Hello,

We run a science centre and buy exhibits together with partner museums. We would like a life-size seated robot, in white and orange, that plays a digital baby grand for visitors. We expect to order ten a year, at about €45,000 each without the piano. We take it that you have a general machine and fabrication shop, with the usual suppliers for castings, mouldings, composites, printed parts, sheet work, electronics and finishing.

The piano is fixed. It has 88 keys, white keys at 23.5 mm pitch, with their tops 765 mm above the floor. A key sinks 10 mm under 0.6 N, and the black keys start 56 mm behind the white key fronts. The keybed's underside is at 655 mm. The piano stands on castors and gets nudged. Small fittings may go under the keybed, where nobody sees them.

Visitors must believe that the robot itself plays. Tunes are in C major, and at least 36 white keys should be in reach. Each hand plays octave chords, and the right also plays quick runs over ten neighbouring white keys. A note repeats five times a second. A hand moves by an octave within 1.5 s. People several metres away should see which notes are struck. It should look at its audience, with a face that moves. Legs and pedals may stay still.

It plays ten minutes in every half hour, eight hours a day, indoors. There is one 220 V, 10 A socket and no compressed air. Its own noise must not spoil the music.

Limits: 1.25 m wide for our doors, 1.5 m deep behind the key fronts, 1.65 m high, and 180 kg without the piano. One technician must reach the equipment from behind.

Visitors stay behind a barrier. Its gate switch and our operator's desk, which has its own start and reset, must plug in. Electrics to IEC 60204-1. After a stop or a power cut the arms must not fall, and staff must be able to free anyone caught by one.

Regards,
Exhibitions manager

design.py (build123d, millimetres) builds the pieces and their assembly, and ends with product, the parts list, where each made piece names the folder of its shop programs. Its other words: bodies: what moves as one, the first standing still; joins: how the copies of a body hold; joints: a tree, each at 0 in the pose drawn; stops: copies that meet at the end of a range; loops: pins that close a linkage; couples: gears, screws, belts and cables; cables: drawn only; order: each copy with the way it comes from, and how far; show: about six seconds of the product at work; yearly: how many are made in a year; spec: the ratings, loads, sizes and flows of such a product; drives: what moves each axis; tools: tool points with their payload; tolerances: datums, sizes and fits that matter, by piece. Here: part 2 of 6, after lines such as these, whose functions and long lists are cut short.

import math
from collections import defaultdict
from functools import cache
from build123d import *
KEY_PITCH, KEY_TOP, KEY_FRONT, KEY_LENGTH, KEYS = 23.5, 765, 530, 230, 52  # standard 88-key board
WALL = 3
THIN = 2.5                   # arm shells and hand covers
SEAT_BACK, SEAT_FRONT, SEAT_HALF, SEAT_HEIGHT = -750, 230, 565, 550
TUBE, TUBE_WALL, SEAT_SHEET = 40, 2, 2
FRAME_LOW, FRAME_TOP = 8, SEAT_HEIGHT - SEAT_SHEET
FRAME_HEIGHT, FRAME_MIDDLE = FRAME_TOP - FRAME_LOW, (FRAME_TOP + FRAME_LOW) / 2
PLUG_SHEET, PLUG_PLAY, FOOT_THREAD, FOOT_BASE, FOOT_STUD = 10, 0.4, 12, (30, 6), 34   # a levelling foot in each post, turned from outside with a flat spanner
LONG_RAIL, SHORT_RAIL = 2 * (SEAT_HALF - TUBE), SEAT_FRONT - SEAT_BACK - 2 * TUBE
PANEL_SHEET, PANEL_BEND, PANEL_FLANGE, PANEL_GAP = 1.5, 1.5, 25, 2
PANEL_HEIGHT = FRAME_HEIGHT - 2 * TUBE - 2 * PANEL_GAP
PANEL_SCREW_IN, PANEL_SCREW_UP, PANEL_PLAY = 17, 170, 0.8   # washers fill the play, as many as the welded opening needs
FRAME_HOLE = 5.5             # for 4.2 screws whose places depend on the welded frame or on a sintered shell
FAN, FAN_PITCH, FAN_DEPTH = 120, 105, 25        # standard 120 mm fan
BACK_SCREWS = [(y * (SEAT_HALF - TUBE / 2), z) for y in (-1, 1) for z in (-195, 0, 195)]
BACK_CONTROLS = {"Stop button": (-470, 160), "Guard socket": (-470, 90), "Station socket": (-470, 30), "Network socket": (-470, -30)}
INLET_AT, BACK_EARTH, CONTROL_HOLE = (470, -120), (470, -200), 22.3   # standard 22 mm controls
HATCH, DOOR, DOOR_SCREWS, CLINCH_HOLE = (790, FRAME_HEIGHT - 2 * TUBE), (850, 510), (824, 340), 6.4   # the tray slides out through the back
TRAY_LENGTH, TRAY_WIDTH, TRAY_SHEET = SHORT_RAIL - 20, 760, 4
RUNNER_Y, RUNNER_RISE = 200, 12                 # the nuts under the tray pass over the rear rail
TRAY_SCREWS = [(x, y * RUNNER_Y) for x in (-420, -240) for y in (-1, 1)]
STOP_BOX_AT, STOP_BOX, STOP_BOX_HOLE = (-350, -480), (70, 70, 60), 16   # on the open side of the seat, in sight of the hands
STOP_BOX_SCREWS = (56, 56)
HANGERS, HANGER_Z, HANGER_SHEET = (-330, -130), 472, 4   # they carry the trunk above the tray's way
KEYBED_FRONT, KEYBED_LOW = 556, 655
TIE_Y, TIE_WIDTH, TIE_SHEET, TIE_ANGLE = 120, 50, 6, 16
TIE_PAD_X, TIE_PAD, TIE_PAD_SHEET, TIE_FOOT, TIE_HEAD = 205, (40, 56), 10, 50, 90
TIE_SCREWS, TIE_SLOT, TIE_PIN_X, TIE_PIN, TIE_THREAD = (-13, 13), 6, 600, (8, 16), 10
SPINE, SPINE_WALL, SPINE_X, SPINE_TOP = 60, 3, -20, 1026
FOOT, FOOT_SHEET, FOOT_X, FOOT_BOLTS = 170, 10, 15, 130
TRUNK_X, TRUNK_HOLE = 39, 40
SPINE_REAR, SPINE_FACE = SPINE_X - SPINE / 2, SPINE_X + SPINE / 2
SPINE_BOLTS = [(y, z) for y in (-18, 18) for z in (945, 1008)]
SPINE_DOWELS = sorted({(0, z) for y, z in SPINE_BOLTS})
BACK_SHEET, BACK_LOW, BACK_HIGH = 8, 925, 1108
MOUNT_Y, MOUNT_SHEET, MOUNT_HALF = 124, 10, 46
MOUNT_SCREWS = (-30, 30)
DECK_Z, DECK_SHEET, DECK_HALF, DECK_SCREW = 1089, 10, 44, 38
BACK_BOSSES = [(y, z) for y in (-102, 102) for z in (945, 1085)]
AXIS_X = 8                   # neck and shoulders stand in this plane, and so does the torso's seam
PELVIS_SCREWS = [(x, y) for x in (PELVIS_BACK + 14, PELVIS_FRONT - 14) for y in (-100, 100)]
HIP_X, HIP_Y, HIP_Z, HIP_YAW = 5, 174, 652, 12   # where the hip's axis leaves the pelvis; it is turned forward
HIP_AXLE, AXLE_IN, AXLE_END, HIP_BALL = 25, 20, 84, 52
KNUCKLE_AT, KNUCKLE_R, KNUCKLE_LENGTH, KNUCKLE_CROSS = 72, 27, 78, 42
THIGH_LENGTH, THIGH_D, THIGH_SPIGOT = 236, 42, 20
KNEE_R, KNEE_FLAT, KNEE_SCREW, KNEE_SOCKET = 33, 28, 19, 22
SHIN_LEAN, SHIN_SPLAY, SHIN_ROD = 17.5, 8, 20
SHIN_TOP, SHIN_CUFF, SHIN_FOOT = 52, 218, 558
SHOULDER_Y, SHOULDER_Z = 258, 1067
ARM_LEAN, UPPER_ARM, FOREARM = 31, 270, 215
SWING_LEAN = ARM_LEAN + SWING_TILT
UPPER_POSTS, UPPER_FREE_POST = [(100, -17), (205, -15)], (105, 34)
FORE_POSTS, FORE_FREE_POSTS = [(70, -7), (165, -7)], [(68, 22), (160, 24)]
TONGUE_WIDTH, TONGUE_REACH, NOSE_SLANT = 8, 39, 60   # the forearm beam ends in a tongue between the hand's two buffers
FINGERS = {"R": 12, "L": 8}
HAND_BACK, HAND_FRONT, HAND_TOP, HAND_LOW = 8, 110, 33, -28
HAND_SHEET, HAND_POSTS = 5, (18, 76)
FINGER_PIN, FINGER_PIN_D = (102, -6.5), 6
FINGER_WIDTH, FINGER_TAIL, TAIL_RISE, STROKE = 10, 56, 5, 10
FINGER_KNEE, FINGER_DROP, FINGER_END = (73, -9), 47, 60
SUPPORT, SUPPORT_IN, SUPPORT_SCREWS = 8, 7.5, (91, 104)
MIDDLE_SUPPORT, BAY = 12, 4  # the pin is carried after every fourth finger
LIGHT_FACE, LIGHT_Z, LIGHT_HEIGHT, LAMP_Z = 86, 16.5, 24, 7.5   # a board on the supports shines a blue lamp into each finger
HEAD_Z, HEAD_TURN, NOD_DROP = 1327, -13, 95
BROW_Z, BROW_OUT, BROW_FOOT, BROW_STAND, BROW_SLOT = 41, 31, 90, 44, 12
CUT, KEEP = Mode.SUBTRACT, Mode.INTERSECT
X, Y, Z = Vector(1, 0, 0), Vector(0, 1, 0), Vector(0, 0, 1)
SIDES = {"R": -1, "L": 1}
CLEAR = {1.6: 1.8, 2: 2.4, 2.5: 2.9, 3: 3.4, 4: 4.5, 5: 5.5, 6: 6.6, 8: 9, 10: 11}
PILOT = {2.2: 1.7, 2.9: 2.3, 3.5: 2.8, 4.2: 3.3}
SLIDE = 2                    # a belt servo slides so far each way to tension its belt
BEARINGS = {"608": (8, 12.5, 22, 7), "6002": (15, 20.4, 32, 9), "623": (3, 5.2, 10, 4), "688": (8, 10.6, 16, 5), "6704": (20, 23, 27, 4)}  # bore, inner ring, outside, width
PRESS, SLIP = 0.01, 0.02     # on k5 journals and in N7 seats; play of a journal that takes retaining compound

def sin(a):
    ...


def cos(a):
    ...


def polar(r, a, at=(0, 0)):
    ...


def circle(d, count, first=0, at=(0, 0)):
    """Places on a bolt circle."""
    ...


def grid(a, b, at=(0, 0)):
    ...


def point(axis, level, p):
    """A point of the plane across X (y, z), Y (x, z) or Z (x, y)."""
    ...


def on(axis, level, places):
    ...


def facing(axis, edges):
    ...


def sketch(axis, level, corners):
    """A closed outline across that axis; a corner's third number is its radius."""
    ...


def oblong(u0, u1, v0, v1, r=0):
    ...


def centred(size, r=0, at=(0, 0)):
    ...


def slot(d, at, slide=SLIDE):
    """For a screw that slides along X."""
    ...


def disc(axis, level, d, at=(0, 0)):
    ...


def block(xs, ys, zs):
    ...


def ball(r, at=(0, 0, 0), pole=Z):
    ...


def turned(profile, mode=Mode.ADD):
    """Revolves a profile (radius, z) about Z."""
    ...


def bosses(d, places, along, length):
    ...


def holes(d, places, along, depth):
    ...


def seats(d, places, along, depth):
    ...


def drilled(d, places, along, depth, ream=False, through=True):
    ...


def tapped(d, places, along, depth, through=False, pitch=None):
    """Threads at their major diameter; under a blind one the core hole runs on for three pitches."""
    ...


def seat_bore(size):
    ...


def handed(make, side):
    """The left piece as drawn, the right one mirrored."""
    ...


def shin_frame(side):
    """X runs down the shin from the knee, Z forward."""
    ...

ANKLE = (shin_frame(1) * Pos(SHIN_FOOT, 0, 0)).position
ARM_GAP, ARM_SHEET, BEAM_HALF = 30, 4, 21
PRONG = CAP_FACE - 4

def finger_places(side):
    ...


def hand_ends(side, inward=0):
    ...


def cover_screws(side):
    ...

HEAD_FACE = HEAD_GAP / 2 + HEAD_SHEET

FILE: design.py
def make_brow():
    """In the frame of its servo."""
    top = BROW_STAND
    with BuildPart() as piece:
        with BuildLine(Plane.XY.offset(top - 4)):
            bow = ThreePointArc((-38, -9), (0, 0), (38, -9))
        sweep(Face(Wire([Edge.make_circle(3.6, Plane(bow @ 0, z_dir=bow % 0))])), bow)
        bosses(8, [(0, 0, 10.5)], Z, top - 10.5)
        holes(4.7, [(0, 0, 10.5)], Z, 3)      # pressed on the servo's knurled spline
        holes(CLEAR[2], [(0, 0, 10.5)], Z, 6)
        holes(4.4, [(0, 0, 16)], Z, top)
    return piece.part


# ---------------------------------------------------------------- seat cabinet
FOOT_PLACES, CRUSH_SLEEVE = grid(FOOT_BOLTS, FOOT_BOLTS, (FOOT_X, 0)), 16
FAN_PLACES = grid(FAN_PITCH, FAN_PITCH)
TRAY_TOP = FRAME_LOW + RUNNER_RISE + TUBE + TRAY_SHEET
TRAY_STOP = (-66, -50)       # a pad whose two screws meet the rear rail when the tray is 380 out; about 460 out it would tip
STOP_SCREWS = [(TRAY_STOP[0], TRAY_STOP[1] + y) for y in TIE_SCREWS]
# Units on the tray: place from the tray's middle and turn, pitch of the screws, thread. What is served stands at the back.
CONNECTORS = ("mains", "air", "pitch R", "pitch L", "bus", "controls")   # all that leaves the tray goes by these, in a row behind the door
UNITS = {"Compressor": ([(60, -200, 180)], (300, 150), 6), "Air unit": ([(-350, -280, -90)], (120, 60), 4), "Drain bottle": ([(-350, -90, 0)], (70, 60), 4),
         "Power supply": ([(50, 305, 0)], (302, 100), 4), "Computer": ([(10, 170, 0)], (200, 90), 4), "Servo drive": ([(330, 245, 0), (330, 325, 0)], (130, 24), 4),
         "Brake chopper": ([(330, 150, 0)], (130, 50), 4), "Release battery": ([(85, -60, 0)], (230, 54), 4), "Tray socket": ([(-324, 20 + 62 * k, 0) for k in range(len(CONNECTORS))], (132, 26), 4)}
SOCKET, HOOD, HOOD_X, HOOD_NOSE = (120, 42, 45), (72, 41.6, 60), -22, 12   # size 10B housings
UNIT_FOOT, BOBBIN, BOBBIN_STUD = 3, (25, 12, 27), 12   # the compressor stands on waisted rubber bobbins, drawn as it presses them
DIN_RAILS, DIN_LENGTH, DIN_SCREWS, EARTH_AT = {"main": (90, 40, 0), "cross": (-184, 170, -90)}, 400, (-191, 191), (-300, -30)
WAYS, WAY = ("spare 1", "fans", "drive L", "valves", "neck", "arm L", "arm R", "feed minus", "drive R", "chopper", "computer", "bus", "controller", "feed plus", "spare 4",
             "safety relay", "control feed", "earth", "spare 2", "spare 3"), 14   # each cable has its own fused and return terminals
DIN_UNITS = {"Control supply": ("main", [-162], 40, 113), "Safety relay": ("main", [-114], 45, 100), "Contactor": ("main", [-58, 2], 55, 110), "Controller": ("main", [76], 90, 72),
             "Brake relay": ("main", [138, 166], 23, 75), "Terminals": ("cross", [-36], WAY * len(WAYS), 50), "Breaker": ("cross", [160], 36, 68)}  # rail, places, width, height


def rail_frame(name):
    x, y, turn = DIN_RAILS[name]
    return Pos(x, y) * Rot(0, 0, turn)


def unit_screws(name):
    places, pitch, d = UNITS[name]
    return [p for x, y, turn in places for p in grid(*(pitch[::-1] if turn % 180 else pitch), (x, y))]


def square_tube(axis, size, wall, start, length):
    extrude(sketch(axis, start, oblong(-size / 2, size / 2, -size / 2, size / 2, 2 * wall)), length)
    extrude(sketch(axis, start, oblong(wall - size / 2, size / 2 - wall, wall - size / 2, size / 2 - wall, wall)), length, mode=CUT)


def make_seat_post(rear=False):
    panel = [(PANEL_SCREW_IN - TUBE / 2, z * PANEL_SCREW_UP) for z in (-1, 1)]
    with BuildPart() as piece:
        square_tube(Z, TUBE, TUBE_WALL, -FRAME_HEIGHT / 2, FRAME_HEIGHT)
        drilled(PILOT[4.2], on(X, TUBE / 2, panel), -X, TUBE_WALL)
        if rear:
            drilled(PILOT[4.2], on(X, -TUBE / 2, [(0, z) for y, z in BACK_SCREWS[:3]]), X, TUBE_WALL)
        else:
            drilled(PILOT[4.2], on(Y, TUBE / 2, panel), -Y, TUBE_WALL)
    return piece.part


def make_post_plug():
    side = TUBE - 2 * TUBE_WALL - PLUG_PLAY
    with BuildPart() as piece:
        extrude(sketch(Z, 0, centred((side, side), 3)), PLUG_SHEET)
        tapped(FOOT_THREAD, [(0, 0, PLUG_SHEET)], -Z, PLUG_SHEET, through=True)
    return piece.part


def make_long_rail():
    with BuildPart() as piece:
        square_tube(Y, TUBE, TUBE_WALL, -LONG_RAIL / 2, LONG_RAIL)
    return piece.part


def make_short_rail():
    with BuildPart() as piece:
        square_tube(X, TUBE, TUBE_WALL, -SHORT_RAIL / 2, SHORT_RAIL)
    return piece.part


def make_runner():
    with BuildPart() as piece:
        square_tube(X, TUBE, TUBE_WALL, -SHORT_RAIL / 2, SHORT_RAIL)
        drilled(PILOT[4.2], [(x, 0, TUBE / 2) for x, y in TRAY_SCREWS if y > 0], -Z, TUBE_WALL)
    return piece.part


def make_bearer():
    """The crush sleeves pass the lower wall only, and clamp the upper one to the foot, whatever the tube's height."""
    with BuildPart() as piece:
        square_tube(Y, TUBE, TUBE_WALL, -LONG_RAIL / 2, LONG_RAIL)
        drilled(CRUSH_SLEEVE + 0.2, [(0, y * FOOT_BOLTS / 2, -TUBE / 2) for y in (-1, 1)], Z, TUBE_WALL)
        drilled(CLEAR[10], [(0, y * FOOT_BOLTS / 2, TUBE / 2) for y in (-1, 1)], -Z, TUBE_WALL)
    return piece.part


def make_seat_top():
    with BuildPart() as piece:
        extrude(sketch(Z, 0, oblong(SEAT_BACK, SEAT_FRONT, -SEAT_HALF, SEAT_HALF, 4)), SEAT_SHEET)
        holes(CLEAR[10], on(Z, 0, FOOT_PLACES), Z, SEAT_SHEET)
        holes(FRAME_HOLE, on(Z, 0, PELVIS_SCREWS + grid(*STOP_BOX_SCREWS, STOP_BOX_AT)), Z, SEAT_SHEET)
        holes(STOP_BOX_HOLE, [(*STOP_BOX_AT, 0)], Z, SEAT_SHEET)
        holes(TRUNK_HOLE, [(TRUNK_X, 0, 0)], Z, SEAT_SHEET)
    return piece.part


def make_cable_hanger():
    half = TRUNK_HOLE / 2 + 8
    with BuildPart() as piece:
        extrude(sketch(X, 0, [(-half, FRAME_TOP - HANGER_Z), (-half, -half, half), (half, -half, half), (half, FRAME_TOP - HANGER_Z)]), HANGER_SHEET)
        holes(TRUNK_HOLE, [(0, 0, 0)], X, HANGER_SHEET)
    return piece.part


def make_tie_pad():
    with BuildPart() as piece:
        extrude(sketch(Z, 0, centred(TIE_PAD, 4)), TIE_PAD_SHEET)
        tapped(8, [(0, y, TIE_PAD_SHEET) for y in TIE_SCREWS], -Z, TIE_PAD_SHEET, through=True)
    return piece.part


TIE_TAIL, TIE_RISE = -TIE_PAD[0] / 2, KEYBED_LOW - TIE_SHEET - SEAT_HEIGHT - TIE_PAD_SHEET
TIE_KNEES = (TIE_TAIL + TIE_FOOT, TIE_TAIL + TIE_FOOT + TIE_RISE * cos(TIE_ANGLE) / sin(TIE_ANGLE))


def make_piano_tie():
    """Its origin is on the pad; both bends have the sheet's thickness as their radius."""
    t, (low, high), end = TIE_SHEET, TIE_KNEES, TIE_KNEES[1] + TIE_HEAD
    back = t * sin(TIE_ANGLE / 2) / cos(TIE_ANGLE / 2)
    with BuildPart() as piece:
        extrude(sketch(Y, -TIE_WIDTH / 2, [(TIE_TAIL, 0), (low, 0, 2 * t), (high, TIE_RISE, t), (end, TIE_RISE), (end, TIE_RISE + t), (high - back, TIE_RISE + t, 2 * t),
                                           (low - back, t, t), (TIE_TAIL, t)]), TIE_WIDTH)
        for y in TIE_SCREWS:
            extrude(sketch(Z, 0, slot(CLEAR[8], (0, y), TIE_SLOT)), t, mode=CUT)
        tapped(TIE_THREAD, [(TIE_PIN_X - TIE_PAD_X, 0, TIE_RISE + t)], -Z, t, through=True, pitch=1)
    return piece.part


def channel(half, leg, sheet, bend):
    """The section of a sheet with both edges bent up."""
    return [(-half, leg), (-half, 0, bend + sheet), (half, 0, bend + sheet), (half, leg), (half - sheet, leg), (half - sheet, sheet, bend), (sheet - half, sheet, bend), (sheet - half, leg)]


GRILLE_HOLE, GRILLE = 9, [p for d, count in ((24, 6), (52, 12), (80, 18), (106, 24)) for p in circle(d, count)]


def make_panel(opening, fan=False):
    half, high, corner = opening / 2 - PANEL_PLAY, PANEL_HEIGHT / 2, PANEL_BEND + PANEL_SHEET
    with BuildPart() as piece:
        extrude(sketch(Y, corner - high, channel(half, PANEL_FLANGE, PANEL_SHEET, PANEL_BEND)), 2 * (high - corner))
        extrude(sketch(X, corner - half, channel(high, PANEL_FLANGE, PANEL_SHEET, PANEL_BEND)), 2 * (half - corner))
        holes(FRAME_HOLE, [(-half, y * PANEL_SCREW_UP, PANEL_SCREW_IN) for y in (-1, 1)], X, 2 * half)
        if fan:
            holes(GRILLE_HOLE, on(Z, 0, GRILLE), Z, PANEL_SHEET)
            holes(CLEAR[4], on(Z, 0, FAN_PLACES), Z, PANEL_SHEET)
    return piece.part


def make_back_sheet():
    with BuildPart() as piece:
        extrude(sketch(Z, 0, oblong(3 - SEAT_HALF, SEAT_HALF - 3, 5 - FRAME_HEIGHT / 2, FRAME_HEIGHT / 2 - 5, 4)), PANEL_SHEET)
        holes(FRAME_HOLE, on(Z, 0, BACK_SCREWS), Z, PANEL_SHEET)
        holes(CLEAR[5], [(*BACK_EARTH, 0)], Z, PANEL_SHEET)
        holes(CONTROL_HOLE, on(Z, 0, BACK_CONTROLS.values()), Z, PANEL_SHEET)
        extrude(sketch(Z, 0, centred(HATCH, 10)), PANEL_SHEET, mode=CUT)
        holes(CLINCH_HOLE, on(Z, 0, grid(*DOOR_SCREWS)), Z, PANEL_SHEET)
        extrude(sketch(Z, 0, oblong(INLET_AT[0] - 14, INLET_AT[0] + 14, INLET_AT[1] - 24, INLET_AT[1] + 24, 2)), PANEL_SHEET, mode=CUT)
        holes(CLEAR[3], [(INLET_AT[0] + u, INLET_AT[1], 0) for u in (-20, 20)], Z, PANEL_SHEET)
    return piece.part


def make_service_door():
    with BuildPart() as piece:
        extrude(sketch(Z, 0, centred(DOOR, 8)), PANEL_SHEET)
        holes(CLEAR[6], on(Z, 0, grid(*DOOR_SCREWS)), Z, PANEL_SHEET)
    return piece.part


def make_stop_box():
    length, width, height = STOP_BOX
    with BuildPart() as room:
        extrude(sketch(Z, 0, centred((length - 2 * WALL, width - 2 * WALL), 4)), height - 4)
        holes(11, on(Z, 0, grid(*STOP_BOX_SCREWS)), Z, height)
    with BuildPart() as piece:
        extrude(sketch(Z, 0, centred(STOP_BOX, 7)), height)
        fillet(piece.faces().sort_by(Axis.Z)[-1].edges(), 3)
        add(room.part, mode=CUT)
        holes(CONTROL_HOLE, [(0, 0, height)], -Z, 4)
        holes(PILOT[4.2], on(Z, 0, grid(*STOP_BOX_SCREWS)), Z, 18)
    return piece.part


def make_tray():
    with BuildPart() as piece:
        extrude(sketch(Z, 0, centred((TRAY_LENGTH, TRAY_WIDTH), 5)), TRAY_SHEET)
        holes(FRAME_HOLE, on(Z, 0, TRAY_SCREWS), Z, TRAY_SHEET)
        holes(CLEAR[8], on(Z, 0, STOP_SCREWS), Z, TRAY_SHEET)
        for y in (-130, 130):
            extrude(sketch(Z, 0, centred((26, 90), 12, (25 - TRAY_LENGTH / 2, y))), TRAY_SHEET, mode=CUT)  # hand holes
        for name, (places, pitch, d) in UNITS.items():
            feet = on(Z, TRAY_SHEET, unit_screws(name))
            holes(CLEAR[d], feet, -Z, TRAY_SHEET) if d > TRAY_SHEET else tapped(d, feet, -Z, TRAY_SHEET, through=True)
        tapped(4, [(rail_frame(name) * Pos(x, 0, TRAY_SHEET)).position for name in DIN_RAILS for x in DIN_SCREWS], -Z, TRAY_SHEET, through=True)
        holes(CLEAR[5], [(*EARTH_AT, 0)], Z, TRAY_SHEET)
    return piece.part


# ---------------------------------------------------------------- spine and chest frame
BEARING_PAIR = 2 * BEARINGS["6002"][3]
REDUCER_D, REDUCER_LENGTH, REDUCER_BOLTS = 79, 37, circle(71, 6, 30)                      # size 17 strain-wave unit
REDUCER_PILOT, PILOT_DEPTH, REDUCER_SEAL, SEAL_GROOVE = 54, 2, (58, 1.5), (2, 1.15)       # h6 in H7; the O-ring keeps the grease in
MOTOR_SHAFT, HUB_END = 25, 3                                                              # the wave generator is screwed against the shaft's end
OUTPUT_BOLTS, OUTPUT_DOWELS, SPIGOT, REDUCER_DOWELS = circle(27, 4, 45), circle(27, 2), 16, circle(71, 2)
DIAMOND_D, DIAMOND_HALF, DIAMOND_LAND, DIAMOND_PLAY = 4, 8, 0.8, 0.04                     # the pilot centres the reducer, and a diamond pin only clocks it
MOTOR_LENGTH, MOTOR_PILOT, MOTOR_BOLTS = 96, 30, circle(46, 4, 45)                        # 40 mm servo flange
NECK_BOLTS, NECK_SEAT, NECK_TOP = circle(56, 4, 45), DECK_Z + DECK_SHEET, 1152
PULLEY_Z, PULLEY_HEIGHT, NECK_BELT, WRIST_BELT = DECK_Z - 2, 13, 59, 99.4   # centres for belts of 225 and 305
SERVO_HEIGHT, SERVO_SCREWS, SERVO_WASHER = 34, [(x, y) for x in (-14, -31) for y in (-10, 10)], (9, 3.2, 0.8)
SERVO_STAND, SERVO_POSTS, SERVO_PLATE_HALF = 18, grid(44, 48, (60, 0)), 32   # the neck servo hangs from the deck
DECK_FORK = (24, 17)         # from this x on the deck is forked, so that the belt lifts off the small pulley
SPINE_SLEEVE, DIMPLE = 10, (3.2, 1)
VALVE_SHEET, VALVE_LOW, VALVE_HIGH, VALVE_HALF = 4, 866, 1029, 118
COUPLING_AT, COUPLING, COUPLING_SCREWS = (132, 906), (22, 22, 32), (-22, 22)   # y, z and size of the multi-tube coupling of each arm
MANIFOLD_AT, VALVE_PITCH, VALVE_PLUG = {"R": (-56, 948), "L": (88, 948)}, 10.5, (12, 40, 20)
WHEEL_AT, WHEEL_TEETH, PINION_TEETH, GEAR_WIDTH, DISPLAY_X, DISPLAY_SHEET = (52, 958), 54, 18, 5, 99, 4
PINION_AT = (WHEEL_AT[0], WHEEL_AT[1] + (WHEEL_TEETH + PINION_TEETH) / 2)
DISPLAY_POSTS, BACKLASH = [(36, 925), (36, 1008)], 0.1
BOARD_AT, VALVE_BOARD, HEAD_BOARD, BOARD_SHEET, BOARD_RIM = (54, 1030), (70, 96), (48, 72), 1.6, 4
HEAD_BOARD_AT, BOARD_STAND = (-28, 6), 8
VALVE_PLUGS = {"bus in": (-12, -47, 2), "bus out": (12, -47, 2), "valves": (-7, -27), "motor": (22, -27)}
CONVERTER_AT, CONVERTER, CONVERTER_EARS = (-33, 12), (34, 50, 18), (-29, 29)   # inside the right head plate
HEAD_PLUGS = {"bus": (0, -29), "supply": (0, 15), **{name: (5 * k - 10, 28) for k, name in enumerate(("eyes", "brow L", "brow R", "lids", "jaw"))}}


def board_holes(size, at=(0, 0)):
    return grid(size[0] - 2 * BOARD_RIM, size[1] - 2 * BOARD_RIM, at)


def manifold_screws(side):
    reach = FINGERS[side] * VALVE_PITCH / 2 + 8
    return [(MANIFOLD_AT[side][0], MANIFOLD_AT[side][1] + way * reach) for way in (-1, 1)]


def make_spine_foot():
    with BuildPart() as piece:
        extrude(sketch(Z, 0, oblong(FOOT_X - FOOT / 2, FOOT_X + FOOT / 2, -FOOT / 2, FOOT / 2, 10)), FOOT_SHEET)
        holes(CLEAR[10], on(Z, 0, FOOT_PLACES), Z, FOOT_SHEET)
        holes(TRUNK_HOLE, [(TRUNK_X, 0, 0)], Z, FOOT_SHEET)
    return piece.part


def make_spine():
    """The sleeves pass the front wall only, and clamp the rear one to the shoulder plate, whatever the tube's width."""
    with BuildPart() as piece:
        square_tube(Z, SPINE, SPINE_WALL, SEAT_HEIGHT + FOOT_SHEET, SPINE_TOP - SEAT_HEIGHT - FOOT_SHEET)
        drilled(SPINE_SLEEVE + 0.2, on(X, SPINE / 2, SPINE_BOLTS), -X, SPINE_WALL)
        drilled(CLEAR[6], on(X, -SPINE / 2, SPINE_BOLTS), X, SPINE_WALL)
        drilled(6, on(X, -SPINE / 2, SPINE_DOWELS), X, SPINE_WALL, ream=True)
    return piece.part


def make_shoulder_plate():
    half, back = MOUNT_Y + MOUNT_SHEET, SPINE_REAR - BACK_SHEET
    with BuildPart() as piece:
        extrude(sketch(X, back, [(-112, BACK_LOW, 10), (112, BACK_LOW, 10), (half + 4, 1020, 10), (half + 4, BACK_HIGH, 6), (-half - 4, BACK_HIGH, 6), (-half - 4, 1020, 10)]), BACK_SHEET)
        drilled(CLEAR[6], on(X, back, SPINE_BOLTS), X, BACK_SHEET)
        drilled(6, on(X, back, SPINE_DOWELS), X, BACK_SHEET, ream=True)
        tapped(4, on(X, back, BACK_BOSSES), X, BACK_SHEET, through=True)
        for side in (-1, 1):
            extrude(sketch(X, back, oblong(side * 63 - 24, side * 63 + 24, 940, 974, 10)), BACK_SHEET, mode=CUT)  # cable way
            extrude(sketch(X, back, oblong(side * 66 - 32, side * 66 + 32, 998, 1062, 10)), BACK_SHEET, mode=CUT)
            drilled(CLEAR[5], [(back, side * (MOUNT_Y + MOUNT_SHEET / 2), SHOULDER_Z + z) for z in MOUNT_SCREWS], X, BACK_SHEET)
            tapped(3, on(X, back, board_holes(VALVE_BOARD, (side * BOARD_AT[0], BOARD_AT[1]))), X, BACK_SHEET, through=True)
    return piece.part


MOUNT_REAR = SPINE_REAR - AXIS_X
MOUNT = [(MOUNT_REAR, -40), (-30, -MOUNT_HALF, 20), (MOUNT_HALF, -MOUNT_HALF, 10), (MOUNT_HALF, MOUNT_HALF, 10), (-30, MOUNT_HALF, 20), (MOUNT_REAR, 40)]


def make_reducer_mount():
    """Z is the pitch axis, the motor sits on z = 0. It is alike above and below, and serves both sides."""
    deck = DECK_Z + DECK_SHEET / 2 - SHOULDER_Z
    with BuildPart() as piece:
        extrude(sketch(Z, 0, MOUNT), MOUNT_SHEET)
        seats(MOTOR_PILOT, [(0, 0, 0)], Z, MOUNT_SHEET)
        seats(REDUCER_PILOT, [(0, 0, MOUNT_SHEET)], -Z, PILOT_DEPTH)
        tapped(4, on(Z, MOUNT_SHEET, REDUCER_BOLTS), -Z, MOUNT_SHEET, through=True)
        drilled(DIAMOND_D, [(*REDUCER_DOWELS[0], MOUNT_SHEET)], -Z, MOUNT_SHEET, ream=True)
        tapped(4, on(Z, MOUNT_SHEET - PILOT_DEPTH, MOTOR_BOLTS), -Z, MOUNT_SHEET - PILOT_DEPTH, through=True)
        drilled(CLEAR[4], on(Z, MOUNT_SHEET, grid(2 * DECK_SCREW, 2 * deck)), -Z, MOUNT_SHEET)
        tapped(5, [(MOUNT_REAR, y, MOUNT_SHEET / 2) for y in MOUNT_SCREWS], X, 11)
    return piece.part


def make_neck_deck():
    front = SERVO_POSTS[-1][0] + 8
    half = [(-DECK_HALF, MOUNT_Y, 1), (DECK_HALF, MOUNT_Y, 1), (DECK_HALF, SERVO_PLATE_HALF, 10), (front, SERVO_PLATE_HALF, 6), (front, DECK_FORK[1], 6), (*DECK_FORK, 8)]
    with BuildPart() as piece:
        extrude(sketch(Z, 0, half + [(x, -y, r) for x, y, r in half[::-1]]), DECK_SHEET)
        tapped(5, on(Z, 0, SERVO_POSTS), Z, DECK_SHEET, through=True)
        holes(17, [(0, 0, 0)], Z, DECK_SHEET)
        drilled(CLEAR[5], on(Z, 0, NECK_BOLTS), Z, DECK_SHEET)
        for side in (-1, 1):
            extrude(sketch(Z, 0, oblong(-26, 26, side * 74 - 28, side * 74 + 28, 10)), DECK_SHEET, mode=CUT)
            tapped(4, [(x * DECK_SCREW, side * MOUNT_Y, DECK_SHEET / 2) for x in (-1, 1)], Y * -side, 11)
    return piece.part


# Belt drive of the neck and the wrists. The small pulley runs in two bearings of its own, and the servo only turns it.
# Z rises from the servo's face, X points to the large pulley.
SERVO_PLATE, HORN_D, HORN_HEIGHT, HORN_PILOT, HORN_BOLTS = 6, 22, 2, 6, circle(15, 4, 45)
SMALL_PULLEY_Z, BRIDGE_LOW, BRIDGE_TOP, BRIDGE_LIP = 8, 22, 29, 13
BRIDGE_FOOT, BRIDGE_SCREW, BRIDGE_DOWELS = (14.5, 30), (22, 0), [(18.5, -5.5), (26, 5.5)]   # its foot stands inside the belt's loop
BRIDGE = [(-11, -11, 11), (4, -11, 20), (13, -9, 20), (BRIDGE_FOOT[1], -9, 3), (BRIDGE_FOOT[1], 9, 3), (13, 9, 20), (4, 11, 20), (-11, 11, 11)]
WRIST_PLATE_SCREWS = [(x, y) for x in (-28, 22) for y in (-18, 18)]
SERVO_PLATES = {"neck": (SERVO_PLATE_HALF, 5, [(NECK_BELT - x, y) for x, y in SERVO_POSTS]), "wrist": (23, 3, WRIST_PLATE_SCREWS)}   # half width, thread and places of its screws
SERVO_PLATE_ENDS, SERVO_LIP, PULLEY_SOCKET = (-36, 32), 25, 2
DRUM, STUB, STUB_END = (BEARINGS["6704"][0] + PRESS) / 2, (BEARINGS["688"][0] - SLIP) / 2, BRIDGE_LOW + BEARINGS["688"][3]
PULLEY_SKIN = [(DRUM - 0.3, HORN_HEIGHT), (DRUM, HORN_HEIGHT + 0.3), (DRUM, SERVO_PLATE), (11.3, SERVO_PLATE), (11.3, SERVO_PLATE + 1), (5, SERVO_PLATE + 1), (5, SMALL_PULLEY_Z),
               (STUB, SMALL_PULLEY_Z), (STUB, STUB_END - 0.5), (STUB - 0.5, STUB_END)]


def servo_plate_outline(use):
    half = SERVO_PLATES[use][0]
    return oblong(*SERVO_PLATE_ENDS, -half, half, 4)


def servo_slots(use):
    half, d, places = SERVO_PLATES[use]
    return [slot(CLEAR[d], at) for at in places]


def make_servo_plate(use):
    """It slides in its slots to tension the belt."""
    with BuildPart() as piece:
        extrude(sketch(Z, 0, servo_plate_outline(use)), SERVO_PLATE)
        for outline in servo_slots(use):
            extrude(sketch(Z, 0, outline), SERVO_PLATE, mode=CUT)
        seats(seat_bore("6704"), [(0, 0, SERVO_PLATE)], -Z, BEARINGS["6704"][3])
        holes(SERVO_LIP, [(0, 0, 0)], Z, SERVO_PLATE)
        drilled(CLEAR[3], on(Z, SERVO_PLATE, SERVO_SCREWS), -Z, SERVO_PLATE)
        drilled(CLEAR[4], [(*BRIDGE_SCREW, SERVO_PLATE)], -Z, SERVO_PLATE)
        drilled(3, on(Z, SERVO_PLATE, BRIDGE_DOWELS), -Z, SERVO_PLATE, ream=True)
    return piece.part


def make_pulley_bridge():
    with BuildPart() as piece:
        extrude(sketch(Z, SERVO_PLATE, BRIDGE), BRIDGE_TOP - SERVO_PLATE)
        add(block((-20, BRIDGE_FOOT[0]), (-20, 20), (0, BRIDGE_LOW)), mode=CUT)
        seats(seat_bore("688"), [(0, 0, BRIDGE_LOW)], Z, BEARINGS["688"][3])
        holes(BRIDGE_LIP, [(0, 0, BRIDGE_LOW)], Z, BRIDGE_TOP - BRIDGE_LOW)
        drilled(3, on(Z, SERVO_PLATE, BRIDGE_DOWELS), Z, BRIDGE_TOP - SERVO_PLATE, ream=True)
        tapped(4, [(*BRIDGE_SCREW, SERVO_PLATE)], Z, 10)
    return piece.part


def make_pulley_shaft():
    with BuildPart() as piece:
        turned(solid_of(PULLEY_SKIN))
        holes(HORN_PILOT, [(0, 0, HORN_HEIGHT)], Z, PULLEY_SOCKET)
        drilled(CLEAR[2.5], on(Z, HORN_HEIGHT, HORN_BOLTS), Z, SERVO_PLATE + 1 - HORN_HEIGHT)
        drilled(3, [(0, STUB, SMALL_PULLEY_Z + BELT_MIDDLE)], -Y, 2 * STUB, ream=True)
    return piece.part


def coupling_screws(side):
    return [(SIDES[side] * COUPLING_AT[0], COUPLING_AT[1] + z) for z in COUPLING_SCREWS]


def make_valve_plate():
    front, ear, top = SPINE_FACE + VALVE_SHEET, COUPLING_AT[0] + 9, COUPLING_AT[1] + 29
    outline = [(-ear, VALVE_LOW, 8), (ear, VALVE_LOW, 8), (ear, top, 5), (VALVE_HALF, top, 5), (VALVE_HALF, VALVE_HIGH, 8), (12 - VALVE_HALF, VALVE_HIGH, 8), (12 - VALVE_HALF, top, 5), (-ear, top, 5)]
    with BuildPart() as piece:
        extrude(sketch(X, SPINE_FACE, outline), VALVE_SHEET)
        holes(CLEAR[6], on(X, SPINE_FACE, SPINE_BOLTS), X, VALVE_SHEET)
        tapped(4, on(X, front, [p for side in SIDES for p in manifold_screws(side) + coupling_screws(side)] + DISPLAY_POSTS), -X, VALVE_SHEET, through=True)
    return piece.part


def make_display_plate():
    y, z = PINION_AT
    with BuildPart() as piece:
        extrude(sketch(X, DISPLAY_X, oblong(DISPLAY_POSTS[0][0] - 7, y + 10, DISPLAY_POSTS[0][1] - 7, DISPLAY_POSTS[1][1] + 7, 6)), DISPLAY_SHEET)
        holes(CLEAR[4], on(X, DISPLAY_X, DISPLAY_POSTS), X, DISPLAY_SHEET)
        drilled(4.2, [(DISPLAY_X, y, z)], X, DISPLAY_SHEET)
        drilled(CLEAR[1.6], [(DISPLAY_X, y + way * 4.5, z) for way in (-1, 1)], X, DISPLAY_SHEET)  # N20 face
        tapped(4, [point(X, DISPLAY_X, WHEEL_AT)], X, DISPLAY_SHEET, through=True)
    return piece.part


def involute(teeth):
    """A spur wheel of module 1 with a tooth on +X."""
    base, root, tip = teeth / 2 * cos(20), teeth / 2 - 1.25, teeth / 2 + 1
    unwound = lambda r: math.sqrt(max((r / base) ** 2 - 1, 0)) - math.acos(min(base / r, 1))
    half = lambda r: math.degrees((math.pi / 2 - BACKLASH) / teeth + unwound(teeth / 2) - unwound(r))
    foot, edges = max(base, root), []
    for k in range(teeth):
        a, step = 360 * k / teeth, 360 / teeth
        at = lambda r, way, a=a: Vector(*polar(r, a + way * half(r)))
        edges += [Edge.make_three_point_arc(*(at(r, way) for r in (foot, (foot + tip) / 2, tip))) for way in (-1, 1)]
        edges += [Edge.make_line(at(tip, -1), at(tip, 1)), Edge.make_line(at(root, 1), at(root, -1, a + step))]
        edges += [Edge.make_line(at(root, way), at(foot, way)) for way in (-1, 1) if foot > root]
    return facing(Z, edges)


def make_display_wheel():
    with BuildPart() as piece:
        extrude(involute(WHEEL_TEETH), GEAR_WIDTH)
        drilled(12, on(Z, GEAR_WIDTH, circle(30, 6)), -Z, GEAR_WIDTH)
        drilled(5, [(0, 0, GEAR_WIDTH)], -Z, GEAR_WIDTH, ream=True)
    return piece.part


def make_display_pinion():
    with BuildPart() as piece:
        extrude(involute(PINION_TEETH), GEAR_WIDTH)
        drilled(3, [(0, 0, GEAR_WIDTH)], -Z, GEAR_WIDTH, ream=True)
    return piece.part


def make_board(size):
    with BuildPart() as piece:
        extrude(sketch(Z, 0, oblong(-size[0] / 2, size[0] / 2, -size[1] / 2, size[1] / 2)), BOARD_SHEET)
        holes(3.2, on(Z, 0, board_holes(size)), Z, BOARD_SHEET)
    return piece.part


# ---------------------------------------------------------------- legs
KNUCKLE_SEAT, THIGH_TAIL, THIGH_ROOT = 66, 12, KNUCKLE_R + 0.2
KNUCKLE_SKIN = [(KNUCKLE_R - 4, 0), (KNUCKLE_R, 4), (KNUCKLE_R, KNUCKLE_LENGTH, 12), (14, KNUCKLE_LENGTH)]
KNUCKLE_SOCKET, KNUCKLE_BORE, KNUCKLE_WELL = AXLE_END - KNUCKLE_AT + 0.5, HIP_AXLE + 0.2, 26
THIGH_SKIN = [(THIGH_SPIGOT / 2 - 0.55, -THIGH_TAIL), (THIGH_SPIGOT / 2 - 0.05, 0.5 - THIGH_TAIL), (THIGH_SPIGOT / 2 - 0.05, THIGH_ROOT), (THIGH_D / 2 - 3, THIGH_ROOT), (THIGH_D / 2, THIGH_ROOT + 3),
              (THIGH_D / 2, THIGH_LENGTH - KNEE_FLAT - 3), (THIGH_D / 2 - 3, THIGH_LENGTH - KNEE_FLAT), (THIGH_SPIGOT / 2 - 0.05, THIGH_LENGTH - KNEE_FLAT),
              (THIGH_SPIGOT / 2 - 0.05, THIGH_LENGTH - 10.5), (THIGH_SPIGOT / 2 - 0.55, THIGH_LENGTH - 10)]
SHIN_END = SHIN_FOOT - 15


def solid_of(skin):
    return [(0, skin[0][1]), *skin, (0, skin[-1][1])]

def make_hip_axle():
    with BuildPart() as piece:
        extrude(disc(Z, -AXLE_IN, HIP_AXLE), AXLE_IN + AXLE_END)
        tapped(8, [(0, 0, AXLE_END)], -Z, 20)
        tapped(8, [(0, 0, -AXLE_IN)], Z, 20)
    return piece.part


def make_hip_knuckle():
    with BuildPart() as piece:
        turned(solid_of(KNUCKLE_SKIN))
        holes(KNUCKLE_WELL, [(0, 0, KNUCKLE_SEAT)], Z, KNUCKLE_LENGTH)
        seats(KNUCKLE_BORE, [(0, 0, 0)], Z, KNUCKLE_SOCKET)
        holes(CLEAR[8], [(0, 0, 0)], Z, KNUCKLE_LENGTH)
        drilled(THIGH_SPIGOT, [(KNUCKLE_R, 0, KNUCKLE_CROSS)], -X, KNUCKLE_R + THIGH_TAIL + 2, through=False)
    return piece.part


def make_thigh_rod():
    with BuildPart() as piece:
        turned(solid_of(THIGH_SKIN))
        drilled(CLEAR[8], [(0, THIGH_SPIGOT / 2, 0)], -Y, THIGH_SPIGOT)
        tapped(5, [(0, THIGH_SPIGOT / 2, THIGH_LENGTH - KNEE_SCREW)], -Y, THIGH_SPIGOT, through=True)
    return piece.part


@cache
def left_knee():
    down = (ANKLE - shin_frame(1).position).normalized().rotate(Axis.Z, HIP_YAW)
    with BuildPart() as piece:
        add(ball(KNEE_R, pole=Y))
        bosses(THIGH_D - 4, [(0, 0, 0)], -X, KNEE_FLAT)
        bosses(30, [(0, 0, 0)], down, SHIN_TOP)
        add(block((-KNEE_FLAT, -40), (-30, 30), (-30, 30)), mode=CUT)
        holes(THIGH_SPIGOT + 0.3, [(-9, 0, 0)], -X, 30)
        holes(SHIN_ROD + 0.4, [down * KNEE_SOCKET], down, 40)
        holes(CLEAR[8], [down * -18], down, 50)
        holes(17, [down * -16.4], -down, 30)
        holes(CLEAR[5], [(-KNEE_SCREW, 0, 0)], Y, 30)
        holes(9.5, [(-KNEE_SCREW, 17, 0)], Y, 30)
    return piece.part


def make_knee(side):
    return handed(left_knee, side)


def make_shin_rod():
    with BuildPart() as piece:
        extrude(disc(X, KNEE_SOCKET, SHIN_ROD), SHIN_END - KNEE_SOCKET)
        tapped(8, [(KNEE_SOCKET, 0, 0)], X, 24)
        tapped(8, [(SHIN_END, 0, 0)], -X, 24)
    return piece.part


# ---------------------------------------------------------------- shoulder, arm and wrist
SWING, SWING_D, SWING_LENGTH, SWING_NOSE = 30, 70, 70, (56, 10)   # range each way; size 14 joint module with a hollow shaft
SWING_TOP, SWING_PILOT, SWING_BORE, SWING_DOWEL = 25, 12, 8, (14, 0)
SWING_LOW = SWING_TOP - SWING_LENGTH
SWING_BOLTS, SWING_OUTPUT_BOLTS = circle(40, 4, 45), circle(28, 4, 45)
BRACKET_WIDTH, BRACKET_SHEET, BRACKET_FACE = 40, 8, 49
BRACKET = [(-BRACKET_FACE, -20), (BRACKET_SHEET - BRACKET_FACE, -20), (BRACKET_SHEET - BRACKET_FACE, SWING_TOP, 4.5), (20, SWING_TOP), (20, SWING_TOP + BRACKET_SHEET),
           (-BRACKET_FACE, SWING_TOP + BRACKET_SHEET, 10)]
DOWEL_STAND = 6              # so far the dowels of the shoulder stand out
PITCH_SHAFT = SHOULDER_Y - BRACKET_FACE - MOUNT_Y - MOUNT_SHEET - REDUCER_LENGTH
SPIGOT_R = SPIGOT / 2 - 0.02
PITCH_SKIN = [(SPIGOT_R - 0.5, -3), (SPIGOT_R, -2.5), (SPIGOT_R, 0), (18.5, 0), (19, 0.5), (19, PITCH_SHAFT - 0.5), (18.5, PITCH_SHAFT), (SPIGOT_R, PITCH_SHAFT),
              (SPIGOT_R, PITCH_SHAFT + 2.5), (SPIGOT_R - 0.5, PITCH_SHAFT + 3)]
CRADLE_BASE, CRADLE_BOLTS, CRADLE_DOWELS = 10, [(53, 27), (64, 16), (75, 5)], [(75, 28), (64, 0)]
CYLINDER_AT, LEVER, ARM_PIN, PIN_SPACER, ELBOW_LIP = (94, 8), polar(28, 28), 8, 2.5, 19
HUB_R, LUG_FACE, ELBOW_WIDTH, TAIL_END, TAIL_TOP = 15.5, 5, ARM_GAP - 2, 59, -2
BEAM_START, BEAM_TOP, BEAM_LOW, BEAM_BOLTS, BEAM_DOWELS = 38, 6, -16, [(44, -8), (44, 8), (53, 0)], [(53.5, -9), (53.5, 9)]
CYLINDER_EYE = 12            # it rocks on a sleeve, which takes the pull of the pin's nut
PIVOT_SLEEVE = (CYLINDER_EYE - 0.04, ARM_PIN, ARM_GAP)
WRIST_SEAT, WRIST_LIP, WRIST_BOLTS, WRIST_DOWEL = BEAM_TOP - BEARING_PAIR, 28, circle(26, 4, 45), (13, 0)
WRIST_SERVO, ELBOW_SLEEVE = FOREARM - WRIST_BELT, (12, 8.2, ELBOW_WIDTH - 2 * BEARINGS["608"][3])
SERVO_BED, BED_ENDS = -1, (WRIST_SERVO + SERVO_PLATE_ENDS[0] - SLIDE - 0.5, WRIST_SERVO + SERVO_PLATE_ENDS[1] + SLIDE + 0.5)   # the servo's plate lies across the beam's two rails
BED = oblong(*BED_ENDS, -BEAM_HALF - 10, BEAM_HALF + 10, 8.5)
BEAM_SLOTS = [oblong(*BED_ENDS, -15, 15, 4.5), oblong(174, 192, -14, 14, 6)]
BEAM_NOSE = [(FOREARM + (BEAM_HALF - y * cos(NOSE_SLANT)) / sin(NOSE_SLANT), y, r) for y, r in ((BEAM_HALF, BEAM_HALF), (TONGUE_WIDTH / 2, 8.5))]
BEAM_SIDE = [(BEAM_START, BEAM_HALF, 6), *BEAM_NOSE, (FOREARM + TONGUE_REACH, TONGUE_WIDTH / 2, 2)]
BEAM = [(x, -y, r) for x, y, r in BEAM_SIDE] + BEAM_SIDE[::-1]
WRIST_SWING, WRIST_OVERRUN = 30, 2   # range each way; the servo has no brake, and so far past it a buffer catches the hand
BUFFER_D, BUFFER_HEIGHT, BUFFER_THREAD, BUFFER_ARM = 12, 20, 5, 37
BUFFERS = [polar(BUFFER_ARM, s * (WRIST_SWING + WRIST_OVERRUN + math.degrees(math.asin((TONGUE_WIDTH + BUFFER_D) / 2 / BUFFER_ARM)))) for s in (-1, 1)]
PLATE_TOP, JOURNAL = HAND_LOW + HAND_SHEET, (BEARINGS["6002"][0] + PRESS) / 2
WRIST_TOP, PULLEY_SEAT, BELT_WIDTH, BELT_MIDDLE = BEAM_TOP + PULLEY_HEIGHT - 0.3, 7.48, 9, 7
WRIST_SKIN = [(4.5, PLATE_TOP - 3), (4.98, PLATE_TOP - 2.5), (4.98, PLATE_TOP), (17.5, PLATE_TOP), (18, PLATE_TOP + 0.5), (18, PLATE_TOP + 5), (9.5, PLATE_TOP + 5),
              (9.5, WRIST_SEAT), (JOURNAL, WRIST_SEAT), (JOURNAL, BEAM_TOP - 0.5), (PULLEY_SEAT, BEAM_TOP), (PULLEY_SEAT, WRIST_TOP - 0.5), (7, WRIST_TOP)]


def leaning(s, w, lean=ARM_LEAN):
    """A place along and ahead of the upper arm, as x and z from the shoulder."""
    return s * sin(lean) + w * cos(lean), w * sin(lean) - s * cos(lean)


def cradled(s, w):
    """The same place, across and along the swing axis."""
    return leaning(s, w, SWING_LEAN)


CRADLE = [(-16, SWING_LOW), (SWING_D / 2 + 1.5, SWING_LOW, 8), (SWING_D / 2 + 1.5, SWING_TOP + 9), cradled(-5, PRONG), (*cradled(12, PRONG), 6), (*cradled(44, 35), 20), (*cradled(82, 35), 4),
          (*cradled(82, -10), 4), (20, SWING_LOW - CRADLE_BASE, 6), (-16, SWING_LOW - CRADLE_BASE, 2)]
ELBOW_BODY = [(-HUB_R, -HUB_R, HUB_R), (TAIL_END, -HUB_R, 2), (TAIL_END, TAIL_TOP), (HUB_R + 2, TAIL_TOP, 6), (HUB_R - 3, HUB_R, 12), (-HUB_R, HUB_R, HUB_R)]
ELBOW_WHOLE = [*ELBOW_BODY[:3], (LEVER[0] + 7, TAIL_TOP, 5.5), (LEVER[0] + 7, LEVER[1] + 8, 7), (4, HUB_R, 10), ELBOW_BODY[-1]]


def make_pitch_shaft():
    with BuildPart() as piece:
        turned(solid_of(PITCH_SKIN))
        drilled(CLEAR[5], on(Z, 0, OUTPUT_BOLTS), Z, PITCH_SHAFT)
        drilled(5, on(Z, PITCH_SHAFT, OUTPUT_DOWELS), -Z, PITCH_SHAFT, ream=True)
    return piece.part


def make_shoulder_bracket():
    """As on the left shoulder; turned about Z it serves the right."""
    top = SWING_TOP + BRACKET_SHEET
    with BuildPart() as piece:
        extrude(sketch(X, -BRACKET_WIDTH / 2, BRACKET), BRACKET_WIDTH)
        drilled(SPIGOT, [(0, -BRACKET_FACE, 0)], Y, BRACKET_SHEET, ream=True)
        drilled(CLEAR[5], on(Y, -BRACKET_FACE, OUTPUT_BOLTS), Y, BRACKET_SHEET + 1)
        drilled(5, on(Y, -BRACKET_FACE, OUTPUT_DOWELS), Y, BRACKET_SHEET, ream=True)
        drilled(SWING_PILOT, [(0, 0, top)], -Z, BRACKET_SHEET, ream=True)
        drilled(4, [(*SWING_DOWEL, top)], -Z, BRACKET_SHEET, ream=True)
        drilled(CLEAR[4], on(Z, top, SWING_BOLTS), -Z, BRACKET_SHEET)
    return piece.part


def make_arm_cradle():
    ahead = point(Y, 0, cradled(0, 1))
    with BuildPart() as piece:
        extrude(sketch(Y, -ARM_GAP / 2, CRADLE), ARM_GAP)
        drilled(CLEAR[5], on(Y, -ARM_GAP / 2, [cradled(*p) for p in CRADLE_BOLTS]), Y, ARM_GAP)
        drilled(5, on(Y, ARM_GAP / 2, [cradled(*p) for p in CRADLE_DOWELS]), -Y, ARM_GAP, ream=True)
        drilled(SWING_PILOT, [(0, 0, SWING_LOW - CRADLE_BASE)], Z, CRADLE_BASE, ream=True)
        drilled(CLEAR[4], on(Z, SWING_LOW - CRADLE_BASE, SWING_OUTPUT_BOLTS), Z, CRADLE_BASE)
        drilled(4, [(*SWING_DOWEL, SWING_LOW - CRADLE_BASE)], Z, CRADLE_BASE, ream=True)
        tapped(4, [ahead * PRONG], -ahead, 10, through=True)
    return piece.part


def make_arm_plate():
    with BuildPart() as piece:
        extrude(sketch(Y, 0, [(46, 12, 4), (60, -10, 10), (92, -26, 12), (212, -24, 20), (245, -15, 30), (UPPER_ARM + 15, -15, 15), (UPPER_ARM + 15, 15, 15), (200, 15, 40),
                              (98, 26, 20), (82, 35, 10), (46, 35, 4)]), ARM_SHEET)
        for start in (115, 157):
            extrude(sketch(Y, 0, oblong(start, start + 34, -14, 8, 8)), ARM_SHEET, mode=CUT)
        holes(CLEAR[5], on(Y, 0, CRADLE_BOLTS), Y, ARM_SHEET)
        holes(8, on(Y, 0, UPPER_POSTS), Y, ARM_SHEET)
        drilled(5, on(Y, 0, CRADLE_DOWELS), Y, ARM_SHEET, ream=True)
        drilled(ARM_PIN, on(Y, 0, [CYLINDER_AT, (UPPER_ARM, 0)]), Y, ARM_SHEET, ream=True)
    return piece.part


def make_elbow_knuckle():
    with BuildPart() as piece:
        extrude(sketch(Y, -ELBOW_WIDTH / 2, ELBOW_BODY), ELBOW_WIDTH)
        extrude(sketch(Y, LUG_FACE, ELBOW_WHOLE), ELBOW_WIDTH / 2 - LUG_FACE)
        for side in (-1, 1):
            seats(seat_bore("608"), [(0, side * ELBOW_WIDTH / 2, 0)], Y * -side, BEARINGS["608"][3])
        holes(ELBOW_LIP, [(0, -ELBOW_WIDTH / 2, 0)], Y, ELBOW_WIDTH)
        tapped(6, [point(Y, ELBOW_WIDTH / 2, LEVER)], -Y, ELBOW_WIDTH / 2 - LUG_FACE, through=True)
        tapped(4, on(Z, TAIL_TOP, BEAM_BOLTS), -Z, HUB_R + TAIL_TOP, through=True)
        drilled(4, on(Z, TAIL_TOP, BEAM_DOWELS), -Z, HUB_R + TAIL_TOP, ream=True)
    return piece.part


def make_sleeve(outside, bore, length):
    with BuildPart() as piece:
        extrude(disc(Z, 0, outside), length)
        holes(bore, [(0, 0, 0)], Z, length)
    return piece.part


def make_led_sleeve(outside, bore, length):
    """A sleeve with a lead-in at each end of its bore."""
    with BuildPart() as piece:
        extrude(disc(Z, 0, outside), length)
        seats(bore, [(0, 0, 0)], Z, length)
        seats(bore, [(0, 0, length)], -Z, length)
    return piece.part


def make_forearm_beam():
    with BuildPart() as piece:
        extrude(sketch(Z, BEAM_LOW, BEAM), BEAM_TOP - BEAM_LOW)
        add(block((0, TAIL_END + 1), (-30, 30), (BEAM_LOW, TAIL_TOP)), mode=CUT)
        extrude(sketch(Z, SERVO_BED, BED), BEAM_TOP - SERVO_BED, mode=CUT)
        for window in BEAM_SLOTS:
            extrude(sketch(Z, BEAM_LOW, window), BEAM_TOP - BEAM_LOW, mode=CUT)
        seats(seat_bore("6002"), [(FOREARM, 0, BEAM_TOP)], -Z, BEARING_PAIR)
        holes(WRIST_LIP, [(FOREARM, 0, BEAM_LOW)], Z, 6)
        tapped(3, [(WRIST_SERVO + x, y, SERVO_BED) for x, y in WRIST_PLATE_SCREWS], -Z, 8)
        drilled(4, on(Z, BEAM_TOP, BEAM_DOWELS), -Z, BEAM_TOP - TAIL_TOP, ream=True)
        drilled(CLEAR[4], on(Z, BEAM_TOP, BEAM_BOLTS), -Z, BEAM_TOP - TAIL_TOP)
        drilled(8, on(Y, -BEAM_HALF, FORE_POSTS), Y, 2 * BEAM_HALF)
    return piece.part


def dimple(z):
    """Takes the point of the large pulley's set screw."""
    drilled(DIMPLE[0], [(PULLEY_SEAT, 0, z)], -X, DIMPLE[1], through=False)


def make_wrist_shaft():
    with BuildPart() as piece:
        turned(solid_of(WRIST_SKIN))
        tapped(6, [(0, 0, WRIST_TOP)], -Z, 13)
        dimple(BEAM_TOP + BELT_MIDDLE)
        tapped(4, on(Z, PLATE_TOP, WRIST_BOLTS), Z, 5, through=True)
        drilled(4, [(*WRIST_DOWEL, PLATE_TOP)], Z, 5, ream=True)
    return piece.part


# ---------------------------------------------------------------- hand
CYLINDER_X = FINGER_PIN[0] - FINGER_TAIL
FINGER_TIP = polar(FINGER_END, -FINGER_DROP, FINGER_KNEE)
FINGER_DEPTH, TIP_GRIP, PIN_THREAD = 9, 34, 7.5
TIP_END, TIP_HALF, TIP_R = 4, 6, 5.5   # the silicone cap
THICK_WASHER = (10, 5.3, 2)  # covers the thread's run-out
SPACER = KEY_PITCH - FINGER_WIDTH - 0.5
FINGER_SPACER = (12, FINGER_PIN_D + 0.2, SPACER)


def finger_gaps(side, supported):
    """The middles of the gaps that hold a support, or of those that hold a spacer."""
    places = finger_places(side)
    return [(a + b) / 2 for k, (a, b) in enumerate(zip(places, places[1:]), 1) if (k % BAY == 0) == supported]


def support_screws(side):
    return [(x, y) for x in SUPPORT_SCREWS for y in (*hand_ends(side, SUPPORT_IN), *finger_gaps(side, True))]


def pin_ends(side):
    """The nuts lock on the pin's shoulders, which stand proud, so that they can't draw the supports against the fingers."""
    return hand_ends(side, SUPPORT_IN - SUPPORT / 2 - 0.3)


def pin_skin(side):
    y0, y1 = pin_ends(side)
    half, r = (y1 - y0) / 2, FINGER_PIN_D / 2 - 0.025
    return [(2, -half - PIN_THREAD), (2.5, 0.5 - half - PIN_THREAD), (2.5, -half), (r, -half), (r, half), (2.5, half), (2.5, half + PIN_THREAD - 0.5), (2, half + PIN_THREAD)]


def make_hand_plate(side):
    (y0, y1), fingers, back = hand_ends(side, THIN + 0.3), finger_places(side), HAND_BACK + THIN + 0.5
    with BuildPart() as piece:
        extrude(sketch(Z, 0, [(back, y0, 2), (HAND_FRONT - 1, y0, 2), (HAND_FRONT - 1, y1, 2), (back, y1, 2), (back, 19, 6), (-19, 19, 19), (-19, -19, 19), (back, -19, 6)]), HAND_SHEET)
        for a, b in zip(fingers[::2], fingers[1::2]):
            extrude(sketch(Z, 0, oblong(62, 94, (a + b) / 2 - 17, (a + b) / 2 + 17, 8)), HAND_SHEET, mode=CUT)
        tapped(10, [(CYLINDER_X, y, HAND_SHEET) for y in fingers], -Z, HAND_SHEET, through=True, pitch=1)  # M10 x 1 pin cylinders
        drilled(10, [(0, 0, HAND_SHEET)], -Z, HAND_SHEET, ream=True)
        drilled(CLEAR[4], on(Z, HAND_SHEET, WRIST_BOLTS), -Z, HAND_SHEET)
        drilled(4, [(*WRIST_DOWEL, HAND_SHEET)], -Z, HAND_SHEET, ream=True)
        tapped(BUFFER_THREAD, on(Z, HAND_SHEET, BUFFERS), -Z, HAND_SHEET, through=True)
        drilled(CLEAR[3], on(Z, HAND_SHEET, cover_screws(side) + support_screws(side)), -Z, HAND_SHEET)
    return piece.part


def make_pin_support(width):
    """Its post carries the light board, which touches only the land round the screw."""
    face, land = LIGHT_FACE, 4
    post = [(face + 7, 1, 2), (face + 7, LIGHT_Z + land, 2), (face, LIGHT_Z + land, 1), (face, LIGHT_Z - land), (face + 2, LIGHT_Z - land - 2), (face + 2, -10), (face, -12)]
    with BuildPart() as piece:
        extrude(sketch(Y, -width / 2, [(face, PLATE_TOP), (HAND_FRONT - 1, PLATE_TOP), (HAND_FRONT - 1, 1, 7), *post]), width)
        drilled(FINGER_PIN_D, [point(Y, -width / 2, FINGER_PIN)], Y, width, ream=True)
        tapped(3, [(x, 0, PLATE_TOP) for x in SUPPORT_SCREWS], Z, 7)
        tapped(3, [(face, 0, LIGHT_Z)], X, 7, through=True)
    return piece.part


def on_light_board(side, places):
    """Places across the hand, as x from the middle of its light board."""
    return [y - sum(hand_ends(side)) / 2 for y in places]


def light_screws(side):
    return [(x, 0) for x in on_light_board(side, sorted([*hand_ends(side, SUPPORT_IN), *finger_gaps(side, True)]))]


def light_size(side):
    return 2 * (light_screws(side)[-1][0] + BOARD_RIM), LIGHT_HEIGHT


def light_plug(side):
    """On the board's back, between the two outer fingers."""
    return on_light_board(side, finger_gaps(side, False))[0], 0


def make_light_board(side):
    with BuildPart() as piece:
        extrude(sketch(Z, 0, centred(light_size(side))), BOARD_SHEET)
        holes(3.2, on(Z, 0, light_screws(side)), Z, BOARD_SHEET)
    return piece.part


def make_finger_pin(side):
    with BuildPart() as piece:
        turned(solid_of(pin_skin(side)))
    return piece.part


def make_finger():
    """Its origin is on the pin; the forked tail takes the cylinder's cross pin, and the spur on top leads a lamp's light to the tip.

    It is faced to its width, which cast sheet doesn't hold.
    """
    h, end, across, face = FINGER_DEPTH / 2, -FINGER_TAIL - 5, 90 - FINGER_DROP, LIGHT_FACE + 2 - FINGER_PIN[0]
    spur = [(-44, TAIL_RISE + h + 0.5, 20), (-24, 6.5, 30), (face, 6.5, 1.5), (face, 17, 1), (34, 4.2, 80)]
    upper, lower = (polar(-8, -FINGER_DROP, polar(h, across, FINGER_KNEE)), polar(2, -FINGER_DROP, polar(-h, across, FINGER_KNEE)))
    fork = [(end, TAIL_RISE - 1.6), (end + 9, TAIL_RISE - 1.6, 1.6), (end + 9, TAIL_RISE + 1.6, 1.6), (end, TAIL_RISE + 1.6)]
    with BuildPart() as piece:
        extrude(sketch(Y, -FINGER_WIDTH / 2, [(end, TAIL_RISE + h + 0.5, 1), *spur, (*upper, 16), (*polar(h, across, FINGER_TIP), 1), (*polar(-h, across, FINGER_TIP), 1), (*lower, 10),
                                              (0, -8, 30), (-44, TAIL_RISE - h - 0.5, 20), (end, TAIL_RISE - h - 0.5, 1), *fork]), FINGER_WIDTH)
        drilled(FINGER_PIN_D, [(0, -FINGER_WIDTH / 2, 0)], Y, FINGER_WIDTH, ream=True)
    return piece.part


# ---------------------------------------------------------------- neck and head frame
YOKE_SHEET, YOKE_HALF, YOKE_WIDTH, YOKE_LOW = 4, HEAD_FACE + 1, 26, -147
YOKE_SCREWS, NOD_SCREWS, NOD_CASE_SCREWS = grid(15, 15), circle(16, 3, 90), [(x, z) for x in (-12, 12) for z in (22, 38)]
NOD_SWING, NOD_OVERRUN = 15, 1   # range each way; the servo has no brake, and so far past it the head plates' forks meet a pin in each leg of the yoke
NOD_PIN, NOD_PIN_ARM, NOD_FORK = (4, 10), 24, (19, 28)   # the pin, and the fork's root and end, below the axis
NECK_POST, NECK_BORE, NECK_LOW, BUSH = HEAD_Z + YOKE_LOW, 8, PULLEY_Z - PULLEY_HEIGHT, 7
NECK_MOUTH = (10, 28)
